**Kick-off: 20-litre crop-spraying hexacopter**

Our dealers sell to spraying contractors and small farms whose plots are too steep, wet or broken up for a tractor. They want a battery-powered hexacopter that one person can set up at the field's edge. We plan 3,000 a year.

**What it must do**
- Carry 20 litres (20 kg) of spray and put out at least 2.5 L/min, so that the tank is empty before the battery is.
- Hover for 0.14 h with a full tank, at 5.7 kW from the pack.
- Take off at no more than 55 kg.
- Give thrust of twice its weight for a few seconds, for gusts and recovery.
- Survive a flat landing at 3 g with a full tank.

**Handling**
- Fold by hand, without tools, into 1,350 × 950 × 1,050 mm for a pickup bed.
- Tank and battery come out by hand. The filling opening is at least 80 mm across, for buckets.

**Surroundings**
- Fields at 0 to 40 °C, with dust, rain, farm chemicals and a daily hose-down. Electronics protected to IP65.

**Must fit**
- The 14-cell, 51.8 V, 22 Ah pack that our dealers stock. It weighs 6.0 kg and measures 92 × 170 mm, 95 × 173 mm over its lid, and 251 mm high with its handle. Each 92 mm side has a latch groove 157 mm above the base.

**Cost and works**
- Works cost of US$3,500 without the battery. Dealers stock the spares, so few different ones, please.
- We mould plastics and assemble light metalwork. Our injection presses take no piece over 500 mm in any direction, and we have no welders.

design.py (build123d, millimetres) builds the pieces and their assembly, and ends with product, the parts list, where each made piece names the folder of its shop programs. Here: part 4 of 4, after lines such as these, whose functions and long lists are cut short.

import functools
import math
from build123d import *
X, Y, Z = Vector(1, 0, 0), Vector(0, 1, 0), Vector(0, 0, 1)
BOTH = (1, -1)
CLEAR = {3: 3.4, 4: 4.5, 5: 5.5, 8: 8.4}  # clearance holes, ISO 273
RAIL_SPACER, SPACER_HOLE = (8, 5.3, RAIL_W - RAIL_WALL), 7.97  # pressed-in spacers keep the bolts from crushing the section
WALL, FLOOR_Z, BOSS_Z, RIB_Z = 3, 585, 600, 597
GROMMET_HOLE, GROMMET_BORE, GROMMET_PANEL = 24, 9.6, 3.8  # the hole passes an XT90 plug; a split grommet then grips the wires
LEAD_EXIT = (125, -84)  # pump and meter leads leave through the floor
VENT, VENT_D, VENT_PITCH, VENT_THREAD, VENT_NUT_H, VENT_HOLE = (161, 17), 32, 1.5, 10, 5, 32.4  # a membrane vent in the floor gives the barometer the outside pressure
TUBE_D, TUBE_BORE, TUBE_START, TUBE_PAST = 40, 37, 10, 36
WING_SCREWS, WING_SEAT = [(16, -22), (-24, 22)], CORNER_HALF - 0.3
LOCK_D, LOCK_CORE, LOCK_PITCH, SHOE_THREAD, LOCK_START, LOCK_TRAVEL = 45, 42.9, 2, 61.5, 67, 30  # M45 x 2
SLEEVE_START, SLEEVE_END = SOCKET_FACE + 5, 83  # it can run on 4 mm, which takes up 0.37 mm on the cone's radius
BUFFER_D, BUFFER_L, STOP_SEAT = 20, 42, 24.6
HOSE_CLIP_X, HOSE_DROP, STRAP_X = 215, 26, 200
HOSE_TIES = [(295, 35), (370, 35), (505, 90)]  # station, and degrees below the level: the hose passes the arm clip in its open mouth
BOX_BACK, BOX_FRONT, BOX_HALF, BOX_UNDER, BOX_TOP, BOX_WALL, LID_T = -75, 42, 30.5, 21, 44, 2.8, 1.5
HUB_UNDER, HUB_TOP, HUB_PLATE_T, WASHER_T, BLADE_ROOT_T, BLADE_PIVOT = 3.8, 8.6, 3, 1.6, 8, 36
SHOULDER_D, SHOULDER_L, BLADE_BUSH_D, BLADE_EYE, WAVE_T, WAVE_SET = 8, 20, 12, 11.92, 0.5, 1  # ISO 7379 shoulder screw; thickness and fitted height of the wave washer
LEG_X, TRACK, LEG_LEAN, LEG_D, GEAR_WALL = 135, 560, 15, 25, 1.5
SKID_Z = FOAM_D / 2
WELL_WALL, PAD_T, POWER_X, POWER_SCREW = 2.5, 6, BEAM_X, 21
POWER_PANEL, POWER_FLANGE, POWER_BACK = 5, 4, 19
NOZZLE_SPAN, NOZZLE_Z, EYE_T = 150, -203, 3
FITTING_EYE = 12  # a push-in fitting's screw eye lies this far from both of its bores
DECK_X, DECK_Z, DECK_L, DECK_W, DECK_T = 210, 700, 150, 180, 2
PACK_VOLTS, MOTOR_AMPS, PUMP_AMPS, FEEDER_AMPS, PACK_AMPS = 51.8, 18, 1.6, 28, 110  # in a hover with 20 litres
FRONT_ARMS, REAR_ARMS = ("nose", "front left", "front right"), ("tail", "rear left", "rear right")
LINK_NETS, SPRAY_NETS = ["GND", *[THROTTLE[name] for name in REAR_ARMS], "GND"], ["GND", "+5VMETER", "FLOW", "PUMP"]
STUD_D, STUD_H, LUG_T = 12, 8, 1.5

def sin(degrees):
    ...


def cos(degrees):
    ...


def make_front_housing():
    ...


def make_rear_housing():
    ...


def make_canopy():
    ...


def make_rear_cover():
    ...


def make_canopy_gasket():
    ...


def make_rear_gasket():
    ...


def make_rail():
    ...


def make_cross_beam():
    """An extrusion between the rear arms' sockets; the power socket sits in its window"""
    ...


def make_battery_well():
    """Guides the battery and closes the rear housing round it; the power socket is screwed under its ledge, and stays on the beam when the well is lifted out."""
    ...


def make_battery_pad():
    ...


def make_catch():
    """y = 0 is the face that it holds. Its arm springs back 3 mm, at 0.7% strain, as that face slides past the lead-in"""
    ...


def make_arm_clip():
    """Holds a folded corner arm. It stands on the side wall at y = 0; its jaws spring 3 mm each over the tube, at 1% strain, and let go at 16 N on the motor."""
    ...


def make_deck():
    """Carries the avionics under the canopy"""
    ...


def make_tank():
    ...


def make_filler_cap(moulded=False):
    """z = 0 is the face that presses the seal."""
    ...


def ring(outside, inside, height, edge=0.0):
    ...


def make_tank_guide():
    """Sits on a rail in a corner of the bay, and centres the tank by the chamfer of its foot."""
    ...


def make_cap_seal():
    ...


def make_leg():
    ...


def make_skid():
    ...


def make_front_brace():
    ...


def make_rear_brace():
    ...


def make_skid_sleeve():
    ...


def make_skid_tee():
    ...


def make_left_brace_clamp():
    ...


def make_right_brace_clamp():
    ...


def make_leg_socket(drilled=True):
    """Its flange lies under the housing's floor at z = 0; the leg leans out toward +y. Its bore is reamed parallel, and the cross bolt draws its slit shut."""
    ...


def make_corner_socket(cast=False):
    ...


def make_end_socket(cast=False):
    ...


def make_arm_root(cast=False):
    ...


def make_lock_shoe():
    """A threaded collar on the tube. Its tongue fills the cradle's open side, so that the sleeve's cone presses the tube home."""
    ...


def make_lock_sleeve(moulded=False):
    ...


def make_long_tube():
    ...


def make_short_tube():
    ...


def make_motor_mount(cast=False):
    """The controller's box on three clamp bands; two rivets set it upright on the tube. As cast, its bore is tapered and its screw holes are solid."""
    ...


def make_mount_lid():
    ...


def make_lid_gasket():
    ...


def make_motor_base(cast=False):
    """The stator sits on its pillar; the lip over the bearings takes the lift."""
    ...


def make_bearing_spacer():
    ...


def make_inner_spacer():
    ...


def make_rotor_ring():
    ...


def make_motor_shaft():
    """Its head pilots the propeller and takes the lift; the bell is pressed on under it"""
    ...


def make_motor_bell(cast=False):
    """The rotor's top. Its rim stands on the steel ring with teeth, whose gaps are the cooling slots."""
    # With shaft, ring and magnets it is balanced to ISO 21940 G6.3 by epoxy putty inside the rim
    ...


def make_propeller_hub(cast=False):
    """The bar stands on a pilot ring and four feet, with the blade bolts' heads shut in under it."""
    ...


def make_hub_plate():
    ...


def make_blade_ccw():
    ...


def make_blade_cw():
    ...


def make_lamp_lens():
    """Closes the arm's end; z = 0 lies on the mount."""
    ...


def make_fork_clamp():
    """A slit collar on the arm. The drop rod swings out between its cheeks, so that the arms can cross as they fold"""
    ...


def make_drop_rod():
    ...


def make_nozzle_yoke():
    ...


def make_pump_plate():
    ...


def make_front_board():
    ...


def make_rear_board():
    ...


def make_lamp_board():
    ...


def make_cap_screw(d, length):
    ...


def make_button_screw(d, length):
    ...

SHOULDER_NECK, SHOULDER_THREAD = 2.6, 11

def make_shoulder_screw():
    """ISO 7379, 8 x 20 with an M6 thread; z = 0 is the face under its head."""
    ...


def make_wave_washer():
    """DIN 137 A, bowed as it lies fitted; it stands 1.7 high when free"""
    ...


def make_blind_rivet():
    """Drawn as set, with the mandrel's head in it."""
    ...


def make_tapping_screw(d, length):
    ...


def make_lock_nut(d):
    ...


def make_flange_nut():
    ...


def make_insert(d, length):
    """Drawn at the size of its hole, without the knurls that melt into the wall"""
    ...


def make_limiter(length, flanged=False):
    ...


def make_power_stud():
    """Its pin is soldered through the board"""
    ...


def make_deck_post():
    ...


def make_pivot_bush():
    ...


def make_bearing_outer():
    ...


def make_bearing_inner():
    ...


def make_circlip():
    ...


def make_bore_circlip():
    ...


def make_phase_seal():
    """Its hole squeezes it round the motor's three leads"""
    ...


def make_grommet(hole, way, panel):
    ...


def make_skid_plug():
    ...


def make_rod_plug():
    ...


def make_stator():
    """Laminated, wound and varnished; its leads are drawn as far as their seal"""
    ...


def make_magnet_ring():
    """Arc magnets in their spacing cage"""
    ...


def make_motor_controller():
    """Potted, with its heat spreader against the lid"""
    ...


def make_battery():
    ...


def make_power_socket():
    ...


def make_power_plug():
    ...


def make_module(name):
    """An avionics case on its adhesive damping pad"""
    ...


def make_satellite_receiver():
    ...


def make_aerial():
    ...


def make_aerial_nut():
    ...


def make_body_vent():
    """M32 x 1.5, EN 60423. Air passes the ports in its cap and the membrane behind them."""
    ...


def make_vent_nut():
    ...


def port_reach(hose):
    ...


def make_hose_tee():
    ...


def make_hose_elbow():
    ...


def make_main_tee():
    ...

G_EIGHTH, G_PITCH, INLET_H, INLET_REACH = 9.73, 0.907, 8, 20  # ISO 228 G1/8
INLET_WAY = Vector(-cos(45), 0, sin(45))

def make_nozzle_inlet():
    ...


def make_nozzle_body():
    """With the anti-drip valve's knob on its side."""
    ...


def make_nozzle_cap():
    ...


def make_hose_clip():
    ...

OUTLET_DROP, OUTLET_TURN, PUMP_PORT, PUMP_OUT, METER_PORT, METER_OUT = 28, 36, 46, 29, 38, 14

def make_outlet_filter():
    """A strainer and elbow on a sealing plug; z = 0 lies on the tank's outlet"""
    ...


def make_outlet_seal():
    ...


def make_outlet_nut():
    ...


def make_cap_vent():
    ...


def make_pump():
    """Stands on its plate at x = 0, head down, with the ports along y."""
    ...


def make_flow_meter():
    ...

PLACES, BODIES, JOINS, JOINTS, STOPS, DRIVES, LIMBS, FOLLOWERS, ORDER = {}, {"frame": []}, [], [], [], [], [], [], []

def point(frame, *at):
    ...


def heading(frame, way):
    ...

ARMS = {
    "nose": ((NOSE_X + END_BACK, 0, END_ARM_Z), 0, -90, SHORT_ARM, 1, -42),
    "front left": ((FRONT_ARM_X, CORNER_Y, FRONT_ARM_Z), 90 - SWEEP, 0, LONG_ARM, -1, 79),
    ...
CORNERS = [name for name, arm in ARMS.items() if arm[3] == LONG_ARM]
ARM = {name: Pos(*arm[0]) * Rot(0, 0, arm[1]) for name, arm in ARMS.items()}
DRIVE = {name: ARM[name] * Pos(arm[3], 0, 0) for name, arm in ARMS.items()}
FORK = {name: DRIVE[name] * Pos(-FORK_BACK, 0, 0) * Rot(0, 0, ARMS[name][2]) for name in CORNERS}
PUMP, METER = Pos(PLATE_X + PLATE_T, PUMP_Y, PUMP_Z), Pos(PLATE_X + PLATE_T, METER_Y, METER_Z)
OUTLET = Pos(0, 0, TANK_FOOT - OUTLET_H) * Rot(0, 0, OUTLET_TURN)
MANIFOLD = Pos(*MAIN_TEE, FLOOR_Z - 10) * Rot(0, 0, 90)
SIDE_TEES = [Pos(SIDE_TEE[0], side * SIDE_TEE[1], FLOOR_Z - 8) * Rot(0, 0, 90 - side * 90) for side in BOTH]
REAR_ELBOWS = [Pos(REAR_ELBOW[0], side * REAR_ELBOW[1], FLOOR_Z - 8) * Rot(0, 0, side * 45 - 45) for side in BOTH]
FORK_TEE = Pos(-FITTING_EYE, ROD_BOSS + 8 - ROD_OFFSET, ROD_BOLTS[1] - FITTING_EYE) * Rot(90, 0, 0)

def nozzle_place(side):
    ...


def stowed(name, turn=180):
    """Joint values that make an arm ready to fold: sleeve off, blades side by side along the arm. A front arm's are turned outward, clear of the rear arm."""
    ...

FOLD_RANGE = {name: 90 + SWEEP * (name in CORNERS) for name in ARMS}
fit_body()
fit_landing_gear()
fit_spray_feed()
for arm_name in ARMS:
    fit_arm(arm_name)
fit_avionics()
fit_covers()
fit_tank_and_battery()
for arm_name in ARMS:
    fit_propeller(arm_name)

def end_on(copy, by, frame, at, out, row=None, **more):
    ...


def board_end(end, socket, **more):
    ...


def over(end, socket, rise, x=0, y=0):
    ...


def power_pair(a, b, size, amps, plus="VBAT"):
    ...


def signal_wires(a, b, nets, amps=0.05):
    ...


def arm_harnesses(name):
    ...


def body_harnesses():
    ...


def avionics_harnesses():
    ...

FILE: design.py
def spray_harness():
    """The pump's and the meter's leads are tied up the front right leg."""
    leg = Pos(LEG_X, -TRACK / 2, SKID_Z) * Rot(-LEG_LEAN, 0, 0)
    holds = {name: {"tie": "Leg-2", "at": point(leg, 0, LEG_D / 2 + 3, up), "along": heading(leg, Z)} for name, up in (("low", 410), ("high", 510))}
    thin = "AWG26 silicone "
    return {"name": "spray leads", "after": "@pump set",
            "ends": {"pump": end_on("Pump-1", "lead", PUMP, (PUMP_OUT, 0, 96), Z, Y), "meter": end_on("Flow meter-1", "lead", METER, (METER_OUT, -19 * sin(45), 19 * cos(45)), (Z - Y).normalized(), X),
                     "power": board_end(1, "pump", fitted_in_place=True, keyed="labelled"), "signal": board_end(1, "spray", fitted_in_place=True)},
            "holds": {**holds, "fork": {"at": [*LEAD_EXIT, 630], "along": [0, 0, 1]}},
            "runs": [{"via": ["pump", 180, [150, -80, 365], [136, -150, 385], "low", 100.5, "high", 145, [*LEAD_EXIT, 570], "fork"], "cover": "braid"},
                     {"via": ["meter", 95, [145, -166, 375], "low"], "cover": "braid"},
                     ["fork", 130, [150, -80, 662], over(1, "pump", 46), "power"], ["fork", 75, [133, -70, 648], "signal"]],
            "wires": power_pair("pump", "power", "AWG20", PUMP_AMPS, "VPUMP") + signal_wires("meter", "signal", SPRAY_NETS[:3]) + [["PUMP", "pump.3", "signal.4", thin + "yellow", 0.01]]}


def port(copy, frame, way, reach=port_reach(8), start=(0, 0, 0)):
    return end_on(copy, "fitting", frame, Vector(start) + way * reach, way)


def hose(name, d, a, b, *way, after="@tank", colour="black", **holds):
    return {"name": name + " hose", "after": after, "ends": {"a": a, "b": b}, "holds": holds, "runs": [["a", *way, "b"]],
            "cables": [{"kind": f"{colour} PU hose {d} mm", "d": d, "from": "a", "to": "b"}]}


def hoses():
    """Tank, strainer, pump, meter, a tee to each side, and on to four forks of two nozzles."""
    pump, meter = [port("Pump-1", PUMP, Y * side, PUMP_PORT, X * PUMP_OUT) for side in BOTH], [port("Flow meter-1", METER, Z * -side, METER_PORT, X * METER_OUT) for side in BOTH]
    found = [hose("suction", 12, port("Outlet filter-1", OUTLET, X, port_reach(12), Z * -OUTLET_DROP), pump[0], 236, [85, 62, 172], [140, 80, 205]),
             hose("pump", 12, pump[1], meter[0], 96, [169, -113, 242]),
             hose("meter", 12, meter[1], port("Main tee-1", MANIFOLD, Y, port_reach(12)), 300, [163, -100, 440], [174, -22, 540])]
    for k, (side, hand) in enumerate(((1, "left"), (-1, "right"))):
        tee, elbow = (f"Side tee-{k + 1}", Pos(SIDE_TEES[k].position)), (f"Hose elbow-{k + 1}", Pos(REAR_ELBOWS[k].position))
        found += [hose(hand + " branch", 8, port("Main tee-1", MANIFOLD, X * side, port_reach(12)), port(*tee, X), 70, [243, side * 60, 576]),
                  hose(hand + " side", 8, port(*tee, -X), port(*elbow, X), 380, *[[x, side * y, 572] for x, y in ((115, 88), (70, 124), (-78, 124), (-122, 94))], colour="white")]
        for name, source, loop, slack in (("front " + hand, tee, 318, [222, side * 200, 570]), ("rear " + hand, elbow, 323, [-228, side * 205, 615])):
            number, fork = CORNERS.index(name) + 1, FORK[name]
            fork_tee, along = (f"Fork tee-{number}", fork * FORK_TEE), heading(ARM[name], X)
            outward, off = -cos(ARMS[name][2]), TUBE_D / 2 + 4.5
            holds = {f"tie {j}": {"tie": f"Long arm tube-{number}", "at": point(ARM[name], x, outward * off * cos(down), -off * sin(down)), "along": along}
                     for j, (x, down) in enumerate(HOSE_TIES, 1)}
            holds["clip"] = {"by": f"Hose clip-{number}", "at": point(ARM[name], HOSE_CLIP_X, 0, -HOSE_DROP), "along": along}
            way = [loop, slack, "clip", 87, "tie 1", 75.5, "tie 2", 142, "tie 3", 240]
            found.append(hose(name, 8, port(*source, Y * side), port(*fork_tee, Y), *way, after=f"@{name} arm", **holds))
            for j, end in enumerate(BOTH):
                inlet = port(f"Nozzle inlet-{2 * number - 1 + j}", fork * nozzle_place(end), INLET_WAY, INLET_REACH, Z * (EYE_T + INLET_H))
                found.append(hose(f"{name} nozzle {j + 1}", 8, port(*fork_tee, X * end), inlet, 128 + end * FITTING_EYE, after=f"@{name} arm", colour="grey"))
    return found


HARNESSES = [*body_harnesses(), spray_harness(), *[harness for name in ARMS for harness in arm_harnesses(name)], *avionics_harnesses(), *hoses()]


def copies(name, shape):
    return [place * shape for place in PLACES[name]]


def made(name, material, finish, **more):
    return {name: {"folder": name.lower().replace(" ", "_"), "material": material, "finish": finish, **more}}


def unit(name, material, finish, grams, **more):
    return {"bought": name, "material": material, "finish": finish, "grams": grams, **more}


def stainless(name, grade=304):
    return {"bought": name, "material": f"stainless steel {grade}", "finish": "stainless steel"}


def thread(male, d, pitch, start, end):
    return {"male": male, "d": d, "pitch": pitch, "from": list(start), "to": list(end)}


if __name__ == "__main__":
    assembly = Compound(children=[
        *copies("Front housing", make_front_housing()),  # Front housing
        *copies("Rear housing", make_rear_housing()),  # Rear housing
        *copies("Rail", make_rail()),  # Rail
        *copies("Cross beam", make_cross_beam()),  # Cross beam
        *copies("Catch", make_catch()),  # Catch
        *copies("Canopy", make_canopy()),  # Canopy
        *copies("Rear cover", make_rear_cover()),  # Rear cover
        *copies("Canopy gasket", make_canopy_gasket()),  # Canopy gasket
        *copies("Rear gasket", make_rear_gasket()),  # Rear gasket
        *copies("Battery well", make_battery_well()),  # Battery well
        *copies("Battery pad", make_battery_pad()),  # Battery pad
        *copies("Arm clip", make_arm_clip()),  # Arm clip
        *copies("Deck", make_deck()),  # Deck
        *copies("Tank", make_tank()),  # Tank
        *copies("Filler cap", make_filler_cap()),  # Filler cap
        *copies("Tank guide", make_tank_guide()),  # Tank guide
        *copies("Cap seal", make_cap_seal()),  # Cap seal
        *copies("Leg", make_leg()),  # Leg
        *copies("Skid", make_skid()),  # Skid
        *copies("Front brace", make_front_brace()),  # Front brace
        *copies("Rear brace", make_rear_brace()),  # Rear brace
        *copies("Skid sleeve", make_skid_sleeve()),  # Skid sleeve
        *copies("Skid tee", make_skid_tee()),  # Skid tee
        *copies("Left brace clamp", make_left_brace_clamp()),  # Left brace clamp
        *copies("Right brace clamp", make_right_brace_clamp()),  # Right brace clamp
        *copies("Leg socket", make_leg_socket()),  # Leg socket
        *copies("Corner socket", make_corner_socket()),  # Corner socket
        *copies("End socket", make_end_socket()),  # End socket
        *copies("Arm root", make_arm_root()),  # Arm root
        *copies("Lock shoe", make_lock_shoe()),  # Lock shoe
        *copies("Lock sleeve", make_lock_sleeve()),  # Lock sleeve
        *copies("Long arm tube", make_long_tube()),  # Long arm tube
        *copies("Short arm tube", make_short_tube()),  # Short arm tube
        *copies("Motor mount", make_motor_mount()),  # Motor mount
        *copies("Mount lid", make_mount_lid()),  # Mount lid
        *copies("Lid gasket", make_lid_gasket()),  # Lid gasket
        *copies("Motor base", make_motor_base()),  # Motor base
        *copies("Bearing spacer", make_bearing_spacer()),  # Bearing spacer
        *copies("Inner spacer", make_inner_spacer()),  # Inner spacer
        *copies("Rotor ring", make_rotor_ring()),  # Rotor ring
        *copies("Motor shaft", make_motor_shaft()),  # Motor shaft
        *copies("Motor bell", make_motor_bell()),  # Motor bell
        *copies("Propeller hub", make_propeller_hub()),  # Propeller hub
        *copies("Hub plate", make_hub_plate()),  # Hub plate
        *copies("Blade CCW", make_blade_ccw()),  # Blade CCW
        *copies("Blade CW", make_blade_cw()),  # Blade CW
        *copies("Lamp lens", make_lamp_lens()),  # Lamp lens
        *copies("Fork clamp", make_fork_clamp()),  # Fork clamp
        *copies("Drop rod", make_drop_rod()),  # Drop rod
        *copies("Nozzle yoke", make_nozzle_yoke()),  # Nozzle yoke
        *copies("Pump plate", make_pump_plate()),  # Pump plate
        *copies("Front board", make_front_board()),  # Front board
        *copies("Rear board", make_rear_board()),  # Rear board
        *copies("Lamp board", make_lamp_board()),  # Lamp board
        *copies("Stator", make_stator()),  # Stator
        *copies("Magnet ring", make_magnet_ring()),  # Magnet ring
        *copies("Motor controller", make_motor_controller()),  # Motor controller
        *copies("Battery", make_battery()),  # Battery
        *copies("Power socket", make_power_socket()),  # Power socket
        *copies("Power plug", make_power_plug()),  # Power plug
        *copies("Flight controller", make_module("Flight controller")),  # Flight controller
        *copies("Power module", make_module("Power module")),  # Power module
        *copies("Radio receiver", make_module("Radio receiver")),  # Radio receiver
        *copies("Satellite receiver", make_satellite_receiver()),  # Satellite receiver
        *copies("Aerial", make_aerial()),  # Aerial
        *copies("Aerial nut", make_aerial_nut()),  # Aerial nut
        *copies("Body vent", make_body_vent()),  # Body vent
        *copies("Vent nut", make_vent_nut()),  # Vent nut
        *copies("Pump", make_pump()),  # Pump
        *copies("Flow meter", make_flow_meter()),  # Flow meter
        *copies("Outlet filter", make_outlet_filter()),  # Outlet filter
        *copies("Outlet seal", make_outlet_seal()),  # Outlet seal
        *copies("Outlet nut", make_outlet_nut()),  # Outlet nut
        *copies("Cap vent", make_cap_vent()),  # Cap vent
        *copies("Main tee", make_main_tee()),  # Main tee
        *copies("Side tee", make_hose_tee()),  # Side tee
        *copies("Fork tee", make_hose_tee()),  # Fork tee
        *copies("Hose elbow", make_hose_elbow()),  # Hose elbow
        *copies("Hose clip", make_hose_clip()),  # Hose clip
        *copies("Nozzle inlet", make_nozzle_inlet()),  # Nozzle inlet
        *copies("Nozzle body", make_nozzle_body()),  # Nozzle body
        *copies("Nozzle cap", make_nozzle_cap()),  # Nozzle cap
        *copies("Bearing outer ring", make_bearing_outer()),  # Bearing outer ring
        *copies("Bearing inner ring", make_bearing_inner()),  # Bearing inner ring
        *copies("Circlip", make_circlip()),  # Circlip
        *copies("Pivot bush", make_pivot_bush()),  # Pivot bush
        *copies("Bore circlip", make_bore_circlip()),  # Bore circlip
        *copies("Blade bush", ring(BLADE_BUSH_D, SHOULDER_D + 0.03, BLADE_ROOT_T, 0.3)),  # Blade bush
        *copies("Friction washer", ring(16, CLEAR[8], WASHER_T)),  # Friction washer
        *copies("Wave washer", make_wave_washer()),  # Wave washer
        *copies("Washer M6", ring(12, 6.4, WASHER_T)),  # Washer M6
        *copies("Blind rivet", make_blind_rivet()),  # Blind rivet
        *copies("Blade strap", ring(TUBE_D + 5, TUBE_D, 16)),  # Blade strap
        *copies("Limiter 3.75", make_limiter(3.75)),  # Limiter 3.75
        *copies("Limiter 4.5", make_limiter(4.5)),  # Limiter 4.5
        *copies("Flanged limiter 3.5", make_limiter(3.5, flanged=True)),  # Flanged limiter 3.5
        *copies("Flanged limiter 3.75", make_limiter(3.75, flanged=True)),  # Flanged limiter 3.75
        *copies("Flanged limiter 4", make_limiter(4, flanged=True)),  # Flanged limiter 4
        *copies("Flanged limiter 4.25", make_limiter(4.25, flanged=True)),  # Flanged limiter 4.25
        *copies("Flanged limiter 4.5", make_limiter(4.5, flanged=True)),  # Flanged limiter 4.5
        *copies("Stop buffer", ring(BUFFER_D, 7.8, BUFFER_L)),  # Stop buffer
        *copies("Power stud", make_power_stud()),  # Power stud
        *copies("Terminal nut", make_flange_nut()),  # Terminal nut
        *copies("Arm grommet", make_grommet(GROMMET_HOLE, GROMMET_BORE, GROMMET_PANEL)),  # Arm grommet
        *copies("Floor grommet", make_grommet(12, 9, WALL)),  # Floor grommet
        *copies("Skid plug", make_skid_plug()),  # Skid plug
        *copies("Rod plug", make_rod_plug()),  # Rod plug
        *copies("Phase seal", make_phase_seal()),  # Phase seal
        *copies("Rail spacer", ring(*RAIL_SPACER, 0.2)),  # Rail spacer
        *copies("Deck post", make_deck_post()),  # Deck post
        *copies("Insert M3", make_insert(3, 6)),  # Insert M3
        *copies("Short insert M3", make_insert(3, 4)),  # Short insert M3
        *copies("Insert M4", make_insert(4, 8)),  # Insert M4

        *copies("Pivot bolt", make_cap_screw(6, 55)),  # Pivot bolt
        *copies("Blade bolt", make_shoulder_screw()),  # Blade bolt
        *copies("Screw M3x8", make_button_screw(3, 8)),  # Screw M3x8
        *copies("Screw M4x8", make_button_screw(4, 8)),  # Screw M4x8
        *copies("Screw M4x12", make_cap_screw(4, 12)),  # Screw M4x12
        *copies("Screw M4x16", make_cap_screw(4, 16)),  # Screw M4x16
        *copies("Screw M4x20", make_cap_screw(4, 20)),  # Screw M4x20
        *copies("Screw M4x25", make_cap_screw(4, 25)),  # Screw M4x25
        *copies("Screw M4x30", make_cap_screw(4, 30)),  # Screw M4x30
        *copies("Screw M4x35", make_cap_screw(4, 35)),  # Screw M4x35
        *copies("Screw M4x40", make_cap_screw(4, 40)),  # Screw M4x40
        *copies("Screw M4x50", make_cap_screw(4, 50)),  # Screw M4x50
        *copies("Screw M5x20", make_cap_screw(5, 20)),  # Screw M5x20
        *copies("Screw M5x25", make_cap_screw(5, 25)),  # Screw M5x25
        *copies("Screw M5x35", make_cap_screw(5, 35)),  # Screw M5x35
        *copies("Screw M5x40", make_cap_screw(5, 40)),  # Screw M5x40
        *copies("Stop bolt", make_cap_screw(8, 60)),  # Stop bolt
        *copies("Tapping screw 2.9", make_tapping_screw(2.9, 9.5)),  # Tapping screw 2.9
        *copies("Tapping screw 3.5", make_tapping_screw(3.5, 9.5)),  # Tapping screw 3.5
        *copies("Tapping screw 3.5x13", make_tapping_screw(3.5, 13)),  # Tapping screw 3.5x13
        *copies("Lock nut M4", make_lock_nut(4)),  # Lock nut M4
        *copies("Lock nut M6", make_lock_nut(6)),  # Lock nut M6
        *copies("Lock nut M8", make_lock_nut(8)),  # Lock nut M8
        *copies("Flange nut M5", make_flange_nut()),  # Flange nut M5
    ])

    NYLON, BLACK, ORANGE, CAST, TUBING = "PA6-GF30", "black plastic", "#f47a1c plastic", "aluminium A380", "aluminium 6061-T6"
    ANODISED = "#1e1f22 anodised"
    MOTOR_KIT = "outrunner motor kit 9616, 100 KV, 52 V 4000 W: wound stator and magnet ring"
    STRAINER = "tank outlet with EPDM O-ring 25 x 3.5, 50-mesh strainer, 12 mm elbow and captive union nut"
    AERIAL = "2.4 GHz whip aerial with SMA bulkhead and nut"
    parked = {joint: value for name in ARMS for joint, value in stowed(name).items()}

    product = {
        "name": "Agricultural spraying hexacopter, 20 L",
        "yearly": 3000,
        "pieces": {
            **made("Front housing", NYLON, BLACK), **made("Rear housing", NYLON, BLACK), **made("Rail", TUBING, ANODISED),
            **made("Canopy", "ASA", ORANGE), **made("Rear cover", "ASA", ORANGE),
            **made("Cross beam", TUBING, "aluminium"), **made("Catch", "acetal (POM)", BLACK),
            **made("Canopy gasket", "foam", "black rubber"), **made("Rear gasket", "foam", "black rubber"),  # closed-cell EPDM
            **made("Battery well", "PC-ABS V0", BLACK), **made("Battery pad", "rubber EPDM", "black rubber"),
            **made("Arm clip", "acetal (POM)", BLACK),
            **made("Deck", "phenolic laminate", "#26282b plastic"),
            **made("Tank", "HDPE", "#f4f4f6 plastic"),
            **made("Filler cap", "PP", "#2c2e33 plastic"),
            **made("Cap seal", "foam", "black rubber"),  # closed-cell EPDM, which a hand can squeeze by a third
            **made("Tank guide", "rubber EPDM", "black rubber"),
            **made("Leg", TUBING, ANODISED), **made("Skid", TUBING, ANODISED),
            **made("Front brace", TUBING, ANODISED), **made("Rear brace", TUBING, ANODISED),
            **made("Skid sleeve", "foam", "black rubber"),
            **made("Skid tee", NYLON, BLACK), **made("Leg socket", NYLON, BLACK),
            **made("Left brace clamp", NYLON, BLACK), **made("Right brace clamp", NYLON, BLACK),
            **made("Corner socket", CAST, "black paint", threads=[thread(False, 3, 0.5, (x, y, side * (WING_SEAT - 0.2)), (x, y, side * 20.5)) for x, y in WING_SCREWS for side in BOTH]),
            **made("End socket", CAST, "black paint"),
            **made("Arm root", CAST, "black paint"),
            **made("Lock shoe", NYLON, BLACK, threads=[thread(True, LOCK_D, LOCK_PITCH, (SHOE_THREAD, 0, 0), (SLEEVE_END, 0, 0))]),
            **made("Lock sleeve", NYLON, BLACK, threads=[thread(False, LOCK_D, LOCK_PITCH, (LOCK_START, 0, 0), (SLEEVE_END, 0, 0))]),
            **made("Motor mount", CAST, "#dcdedf paint"), **made("Mount lid", "aluminium 5052-H32", "aluminium"),
            **made("Lid gasket", "foam", "black rubber"),  # closed-cell EPDM
            **made("Motor base", CAST, "aluminium"), **made("Bearing spacer", TUBING, "aluminium"), **made("Inner spacer", TUBING, "aluminium"),
            **made("Rotor ring", "mild steel S235", "black paint"), **made("Motor shaft", "stainless steel 303", "stainless steel"),
            **made("Motor bell", CAST, "#d5d9de paint"),
            **made("Propeller hub", CAST, "black paint"), **made("Hub plate", TUBING, ANODISED),
            **made("Blade CCW", NYLON, "#3c4049 plastic"), **made("Blade CW", NYLON, "#3c4049 plastic"),
            **made("Lamp lens", "PC", "#86e2c2 plastic"),
            **made("Fork clamp", NYLON, BLACK), **made("Drop rod", TUBING, ANODISED), **made("Nozzle yoke", NYLON, BLACK),
            **made("Pump plate", "aluminium 5052-H32", ANODISED),
            **made("Front board", "FR4", "green plastic"), **made("Rear board", "FR4", "green plastic"), **made("Lamp board", "FR4", "white plastic"),
            "Long arm tube": unit("carbon fibre tube 40 x 37, 751 long", "carbon fibre epoxy", "#24262b plastic", 210),
            "Short arm tube": unit("carbon fibre tube 40 x 37, 546 long", "carbon fibre epoxy", "#24262b plastic", 152),
            "Stator": unit(MOTOR_KIT, "electrical steel and copper", "copper", 440),
            "Magnet ring": unit(MOTOR_KIT, "neodymium magnet", "nickel", 66),
            "Motor controller": unit("potted field-oriented motor controller 14S, 80 A continuous and 150 A for 3 s, with 12 V lamp output", "aluminium", "black paint", 125),
            "Battery": unit("lithium battery pack 14S 51.8 V 22 Ah, with protection, fuse and thermistor", "ABS", "#2f3033 plastic", 6000),
            "Power socket": unit("anti-spark socket AS150U, 150 A 80 V, in a rear-mounting flange with gasket and M3 brass inserts", "PA6", BLACK, 26,
                                 threads=[thread(False, 3, 0.5, (0, side * POWER_SCREW, -POWER_PANEL), (0, side * POWER_SCREW, -POWER_PANEL - POWER_FLANGE)) for side in BOTH]),
            "Power plug": unit("anti-spark plug AS150U, 150 A 80 V", "PA6", BLACK, 20),
            "Flight controller": unit("agricultural flight controller with inertial unit and barometer, 5 V 3 W", "aluminium", "dark grey paint", 87),
            "Power module": unit("power module, 60 V to 5 V 3 A, with voltage sensing", "aluminium", "black paint", 41),
            "Radio receiver": unit("2.4 GHz radio receiver and data link, 5 V 2 W", "aluminium", "black paint", 45),
            "Satellite receiver": unit("GNSS receiver with compass on a mast, 5 V 1 W", "ABS", BLACK, 54),
            "Aerial": unit(AERIAL, "brass", BLACK, 16, threads=[thread(True, 6.35, 0.706, (0, 0, 0), (0, 0, 10))]),
            "Aerial nut": unit("SMA panel nut 1/4-36", "brass", "brass", 0.4, threads=[thread(False, 6.35, 0.706, (0, 0, 0), (0, 0, 2))]),
            "Body vent": unit("screw-in ePTFE pressure vent M32 x 1.5 with O-ring, IP67, 16 L/min at 12 mbar", "PC", BLACK, 14,
                              threads=[thread(True, VENT_D, VENT_PITCH, (0, 0, 0), (0, 0, VENT_THREAD))]),
            "Vent nut": unit("cable gland lock nut M32 x 1.5", "brass", "nickel", 13, threads=[thread(False, VENT_D, VENT_PITCH, (0, 0, 0), (0, 0, VENT_NUT_H))]),
            "Pump": unit("brushless diaphragm pump 52 V 80 W, 8 L/min, with driver", "PP", BLACK, 390),
            "Flow meter": unit("turbine flow meter 5 V, 12 mm push-in ports", "acetal (POM)", BLACK, 55),
            "Outlet filter": unit(STRAINER, "PP", BLACK, 26), "Outlet nut": unit(STRAINER, "PP", BLACK, 11),
            "Outlet seal": unit(STRAINER, "rubber EPDM", "black rubber", 1),
            "Cap vent": unit("push-in EPDM breather valve for a 12 mm hole, 3 mm panel", "rubber EPDM", "black rubber", 2),
            "Main tee": unit("push-in reducing tee 12-8-8, 10 bar", "acetal (POM)", BLACK, 22),
            "Side tee": unit("push-in tee 8 mm, 10 bar", "acetal (POM)", "#27408f plastic", 12),
            "Fork tee": unit("push-in union tee 8 mm, 10 bar", "acetal (POM)", "#27408f plastic", 12),
            "Hose elbow": unit("push-in union elbow 8 mm, 10 bar", "acetal (POM)", "#27408f plastic", 9),
            "Hose clip": unit("hose clip for 40 mm tube and 8 mm hose", "PA6", BLACK, 2),
            "Nozzle inlet": unit("45-degree swivel push-in fitting G1/8 with thread sealant, 8 mm tube, 10 bar", "acetal (POM)", "#27408f plastic", 5, threads=[thread(True, G_EIGHTH, G_PITCH, (0, 0, 0), (0, 0, -9))]),
            "Nozzle body": unit("nozzle holder with anti-drip valve, G1/8", "acetal (POM)", BLACK, 24,
                                threads=[thread(False, G_EIGHTH, G_PITCH, (0, 0, 0), (0, 0, -8)), thread(True, 18, 1.5, (0, 0, -56), (0, 0, -70))]),
            "Nozzle cap": unit("nozzle cap with gasket and flat-fan tip 110-01", "acetal (POM)", "#10b47c plastic", 9, threads=[thread(False, 18, 1.5, (0, 0, -58), (0, 0, -70))]),
            "Bearing outer ring": {"bought": "BEARING 6001"}, "Bearing inner ring": {"bought": "BEARING 6001"},  # 6001-2RS, with lip seals
            "Circlip": unit("shaft circlip DIN 471 12 x 1, groove 11.5 x 1.1", "stainless spring steel 301", "stainless steel", 0.5, flexible=True),
            "Pivot bush": unit("flanged sintered bush 6 x 10 x 10, flange 14 x 2", "sintered bronze", "bronze", 4.4),
            "Bore circlip": unit("bore circlip DIN 472 28 x 1.2, groove 29.4 x 1.3", "stainless spring steel 301", "stainless steel", 1.8, flexible=True),
            "Blade bush": unit("plain sintered bush 8 x 12 x 8", "sintered bronze", "bronze", 3.4),
            "Blade bolt": unit("shoulder screw ISO 7379 8 x 20, M6, class 12.9, zinc flake", "alloy steel", "blackened steel", 15,
                               threads=[thread(True, 6, 1, (0, 0, -SHOULDER_L - SHOULDER_NECK), (0, 0, -SHOULDER_L - SHOULDER_THREAD))]),
            "Friction washer": {"bought": "NYLON M8"}, "Wave washer": stainless("DIN137 M8"), "Washer M6": stainless("ISO7089 M6"),
            "Blind rivet": unit("blind rivet ISO 15983 4 x 10, dome head, A2", "stainless steel 304", "stainless steel", 1.7, set=True),
            "Blade strap": unit("hook-and-loop strap 16 x 500", "nylon fabric", "black rubber", 4),
            **{f"Limiter {length}": unit(f"knurled compression limiter for M5, 10 x {length}", "stainless steel 303", "stainless steel", 1.8) for length in (3.75, 4.5)},
            **{f"Flanged limiter {length}": unit(f"knurled compression limiter for M5, 10 x {length}, flange 15 x 1.5", "stainless steel 303", "stainless steel", 4.4)
               for length in (3.5, 3.75, 4, 4.25, 4.5)},
            "Stop buffer": unit("rubber buffer sleeve 20 x 8 x 42, 70 Shore A", "rubber EPDM", "black rubber", 13),
            "Power stud": unit("solder-in stud terminal M5, tinned, 180 A", "brass", "nickel", 9, threads=[thread(True, 5, 0.8, (0, 0, STUD_H), (0, 0, STUD_H + 11))]),
            "Terminal nut": unit("all-metal flange lock nut M5, A2, DIN 6927", "stainless steel 304", "stainless steel", 2.3, threads=[thread(False, 5, 0.8, (0, 0, 0), (0, 0, 5))]),
            "Arm grommet": unit("split push-in EPDM grommet for a 24 mm hole, 4 mm panel and 10 mm cable", "rubber EPDM", "black rubber", 4),
            "Floor grommet": unit("push-in rubber grommet for a 12 mm hole, 3 mm panel", "rubber", "black rubber", 1),
            "Skid plug": unit("tube plug for 22 x 1.5 round tube", "LDPE", BLACK, 2),
            "Rod plug": unit("short tube plug for 20 x 2 round tube", "LDPE", BLACK, 1),
            "Phase seal": unit("EPDM sealing insert for a 17 mm bore, with three holes for 6.2 mm wires", "rubber EPDM", "black rubber", 1.3),
            "Rail spacer": unit("aluminium spacer 8 x 5.3 x 18", "aluminium", "aluminium", 1.4),
            "Deck post": unit("hexagon standoff M4 x 100, male-female, aluminium", "aluminium", "aluminium", 11,
                              threads=[thread(True, 4, 0.7, (0, 0, 0), (0, 0, -7)), thread(False, 4, 0.7, (0, 0, DECK_Z - BOSS_Z), (0, 0, DECK_Z - BOSS_Z - 10))]),
            "Insert M3": {"bought": "INSERT M3x6"}, "Short insert M3": {"bought": "INSERT M3x4"},
            "Insert M4": unit("knurled heat-set insert M4 x 8 for a 5.6 mm hole", "brass", "brass", 1.1, threads=[thread(False, 4, 0.7, (0, 0, 0), (0, 0, -8))]),
            # Every machine screw without a lock nut goes in with medium-strength threadlocker.
            "Pivot bolt": stainless("ISO4762 M6x55", 316), "Stop bolt": stainless("ISO4762 M8x60", 316),  # class A4-80
            "Screw M3x8": stainless("ISO7380 M3x8"), "Screw M4x8": stainless("ISO7380 M4x8"),
            **{f"Screw M4x{length}": stainless(f"ISO4762 M4x{length}") for length in (12, 16, 20, 25, 30, 35, 40, 50)},
            **{f"Screw M5x{length}": stainless(f"ISO4762 M5x{length}") for length in (20, 25, 35, 40)},
            "Tapping screw 2.9": stainless("TAPPING 2.9x9.5"), "Tapping screw 3.5": stainless("TAPPING 3.5x9.5"), "Tapping screw 3.5x13": stainless("TAPPING 3.5x13"),
            "Lock nut M4": stainless("ISO10511 M4"), "Lock nut M6": stainless("ISO7040 M6"), "Lock nut M8": stainless("ISO7040 M8"),
            "Flange nut M5": unit("flange nut M5 with nylon insert, A2, DIN 6926", "stainless steel 304", "stainless steel", 2.3, threads=[thread(False, 5, 0.8, (0, 0, 0), (0, 0, 5))]),
        },
        "bodies": BODIES,
        "joins": JOINS,
        "joints": JOINTS,
        "stops": STOPS,
        "limbs": LIMBS,
        "followers": FOLLOWERS,
        "drives": DRIVES,
        "tools": [{"on": "Tank-1", "at": [0, 0, 520], "payload_kg": 20}],
        "balances": True,
        "carries": [{"on": ["Tank-1"], "newtons": 300}],  # the rails bear the tank filled to its brim, 30 kg
        "harnesses": HARNESSES,
        "order": ORDER,
        "show": [
            {"light": True, "seconds": 0.3},
            {"move": {name + " rotor": 2160 + parked[name + " rotor"] for name in ARMS}, "seconds": 3.6, "steady": True},
            {"move": {**{joint: value for joint, value in parked.items() if "rotor" not in joint}, "rear left fork": 90, "rear right fork": 90}, "seconds": 0.8},
            {"move": {name + " fold": FOLD_RANGE[name] for name in ("rear left", "rear right", "nose", "tail")}, "seconds": 1.1},
            {"move": {name + " fold": FOLD_RANGE[name] for name in ("front left", "front right")}, "seconds": 1.1},
            {"move": {"rear left fork": 0, "rear right fork": 0, **{name + " rotor": 2160 + stowed(name, 22)[name + " rotor"] for name in FRONT_ARMS[1:]}}, "seconds": 0.6},
        ],
        # Mass without liquid: frame 8.14, drives and avionics 9.11, battery 6.0 and tank 1.62 kg; the spray gear's 1.8 kg is an estimate.
        "spec": {"grams": 26670, "volts": PACK_VOLTS, "watts": 5700, "run_hours": 0.14, "ip": 65,
                 "loads": [{"on": f"Motor mount-{k}", "newtons": 190, "way": [0, 0, 1], "at": point(DRIVE[name], 0, 0, BOX_TOP)} for k, name in enumerate(ARMS, 1)],
                 "flows": [{"of": "water", "in": point(OUTLET, 0, 0, 0), "out": point(OUTLET, port_reach(12) - 3, 0, -OUTLET_DROP), "bore": 5},
                           {"of": "water", "bar": 4, "in": point(PUMP, PUMP_OUT, 3 - PUMP_PORT, 0), "out": point(FORK["front left"] * nozzle_place(1), 0, 0, -66), "bore": 4}]},
    }
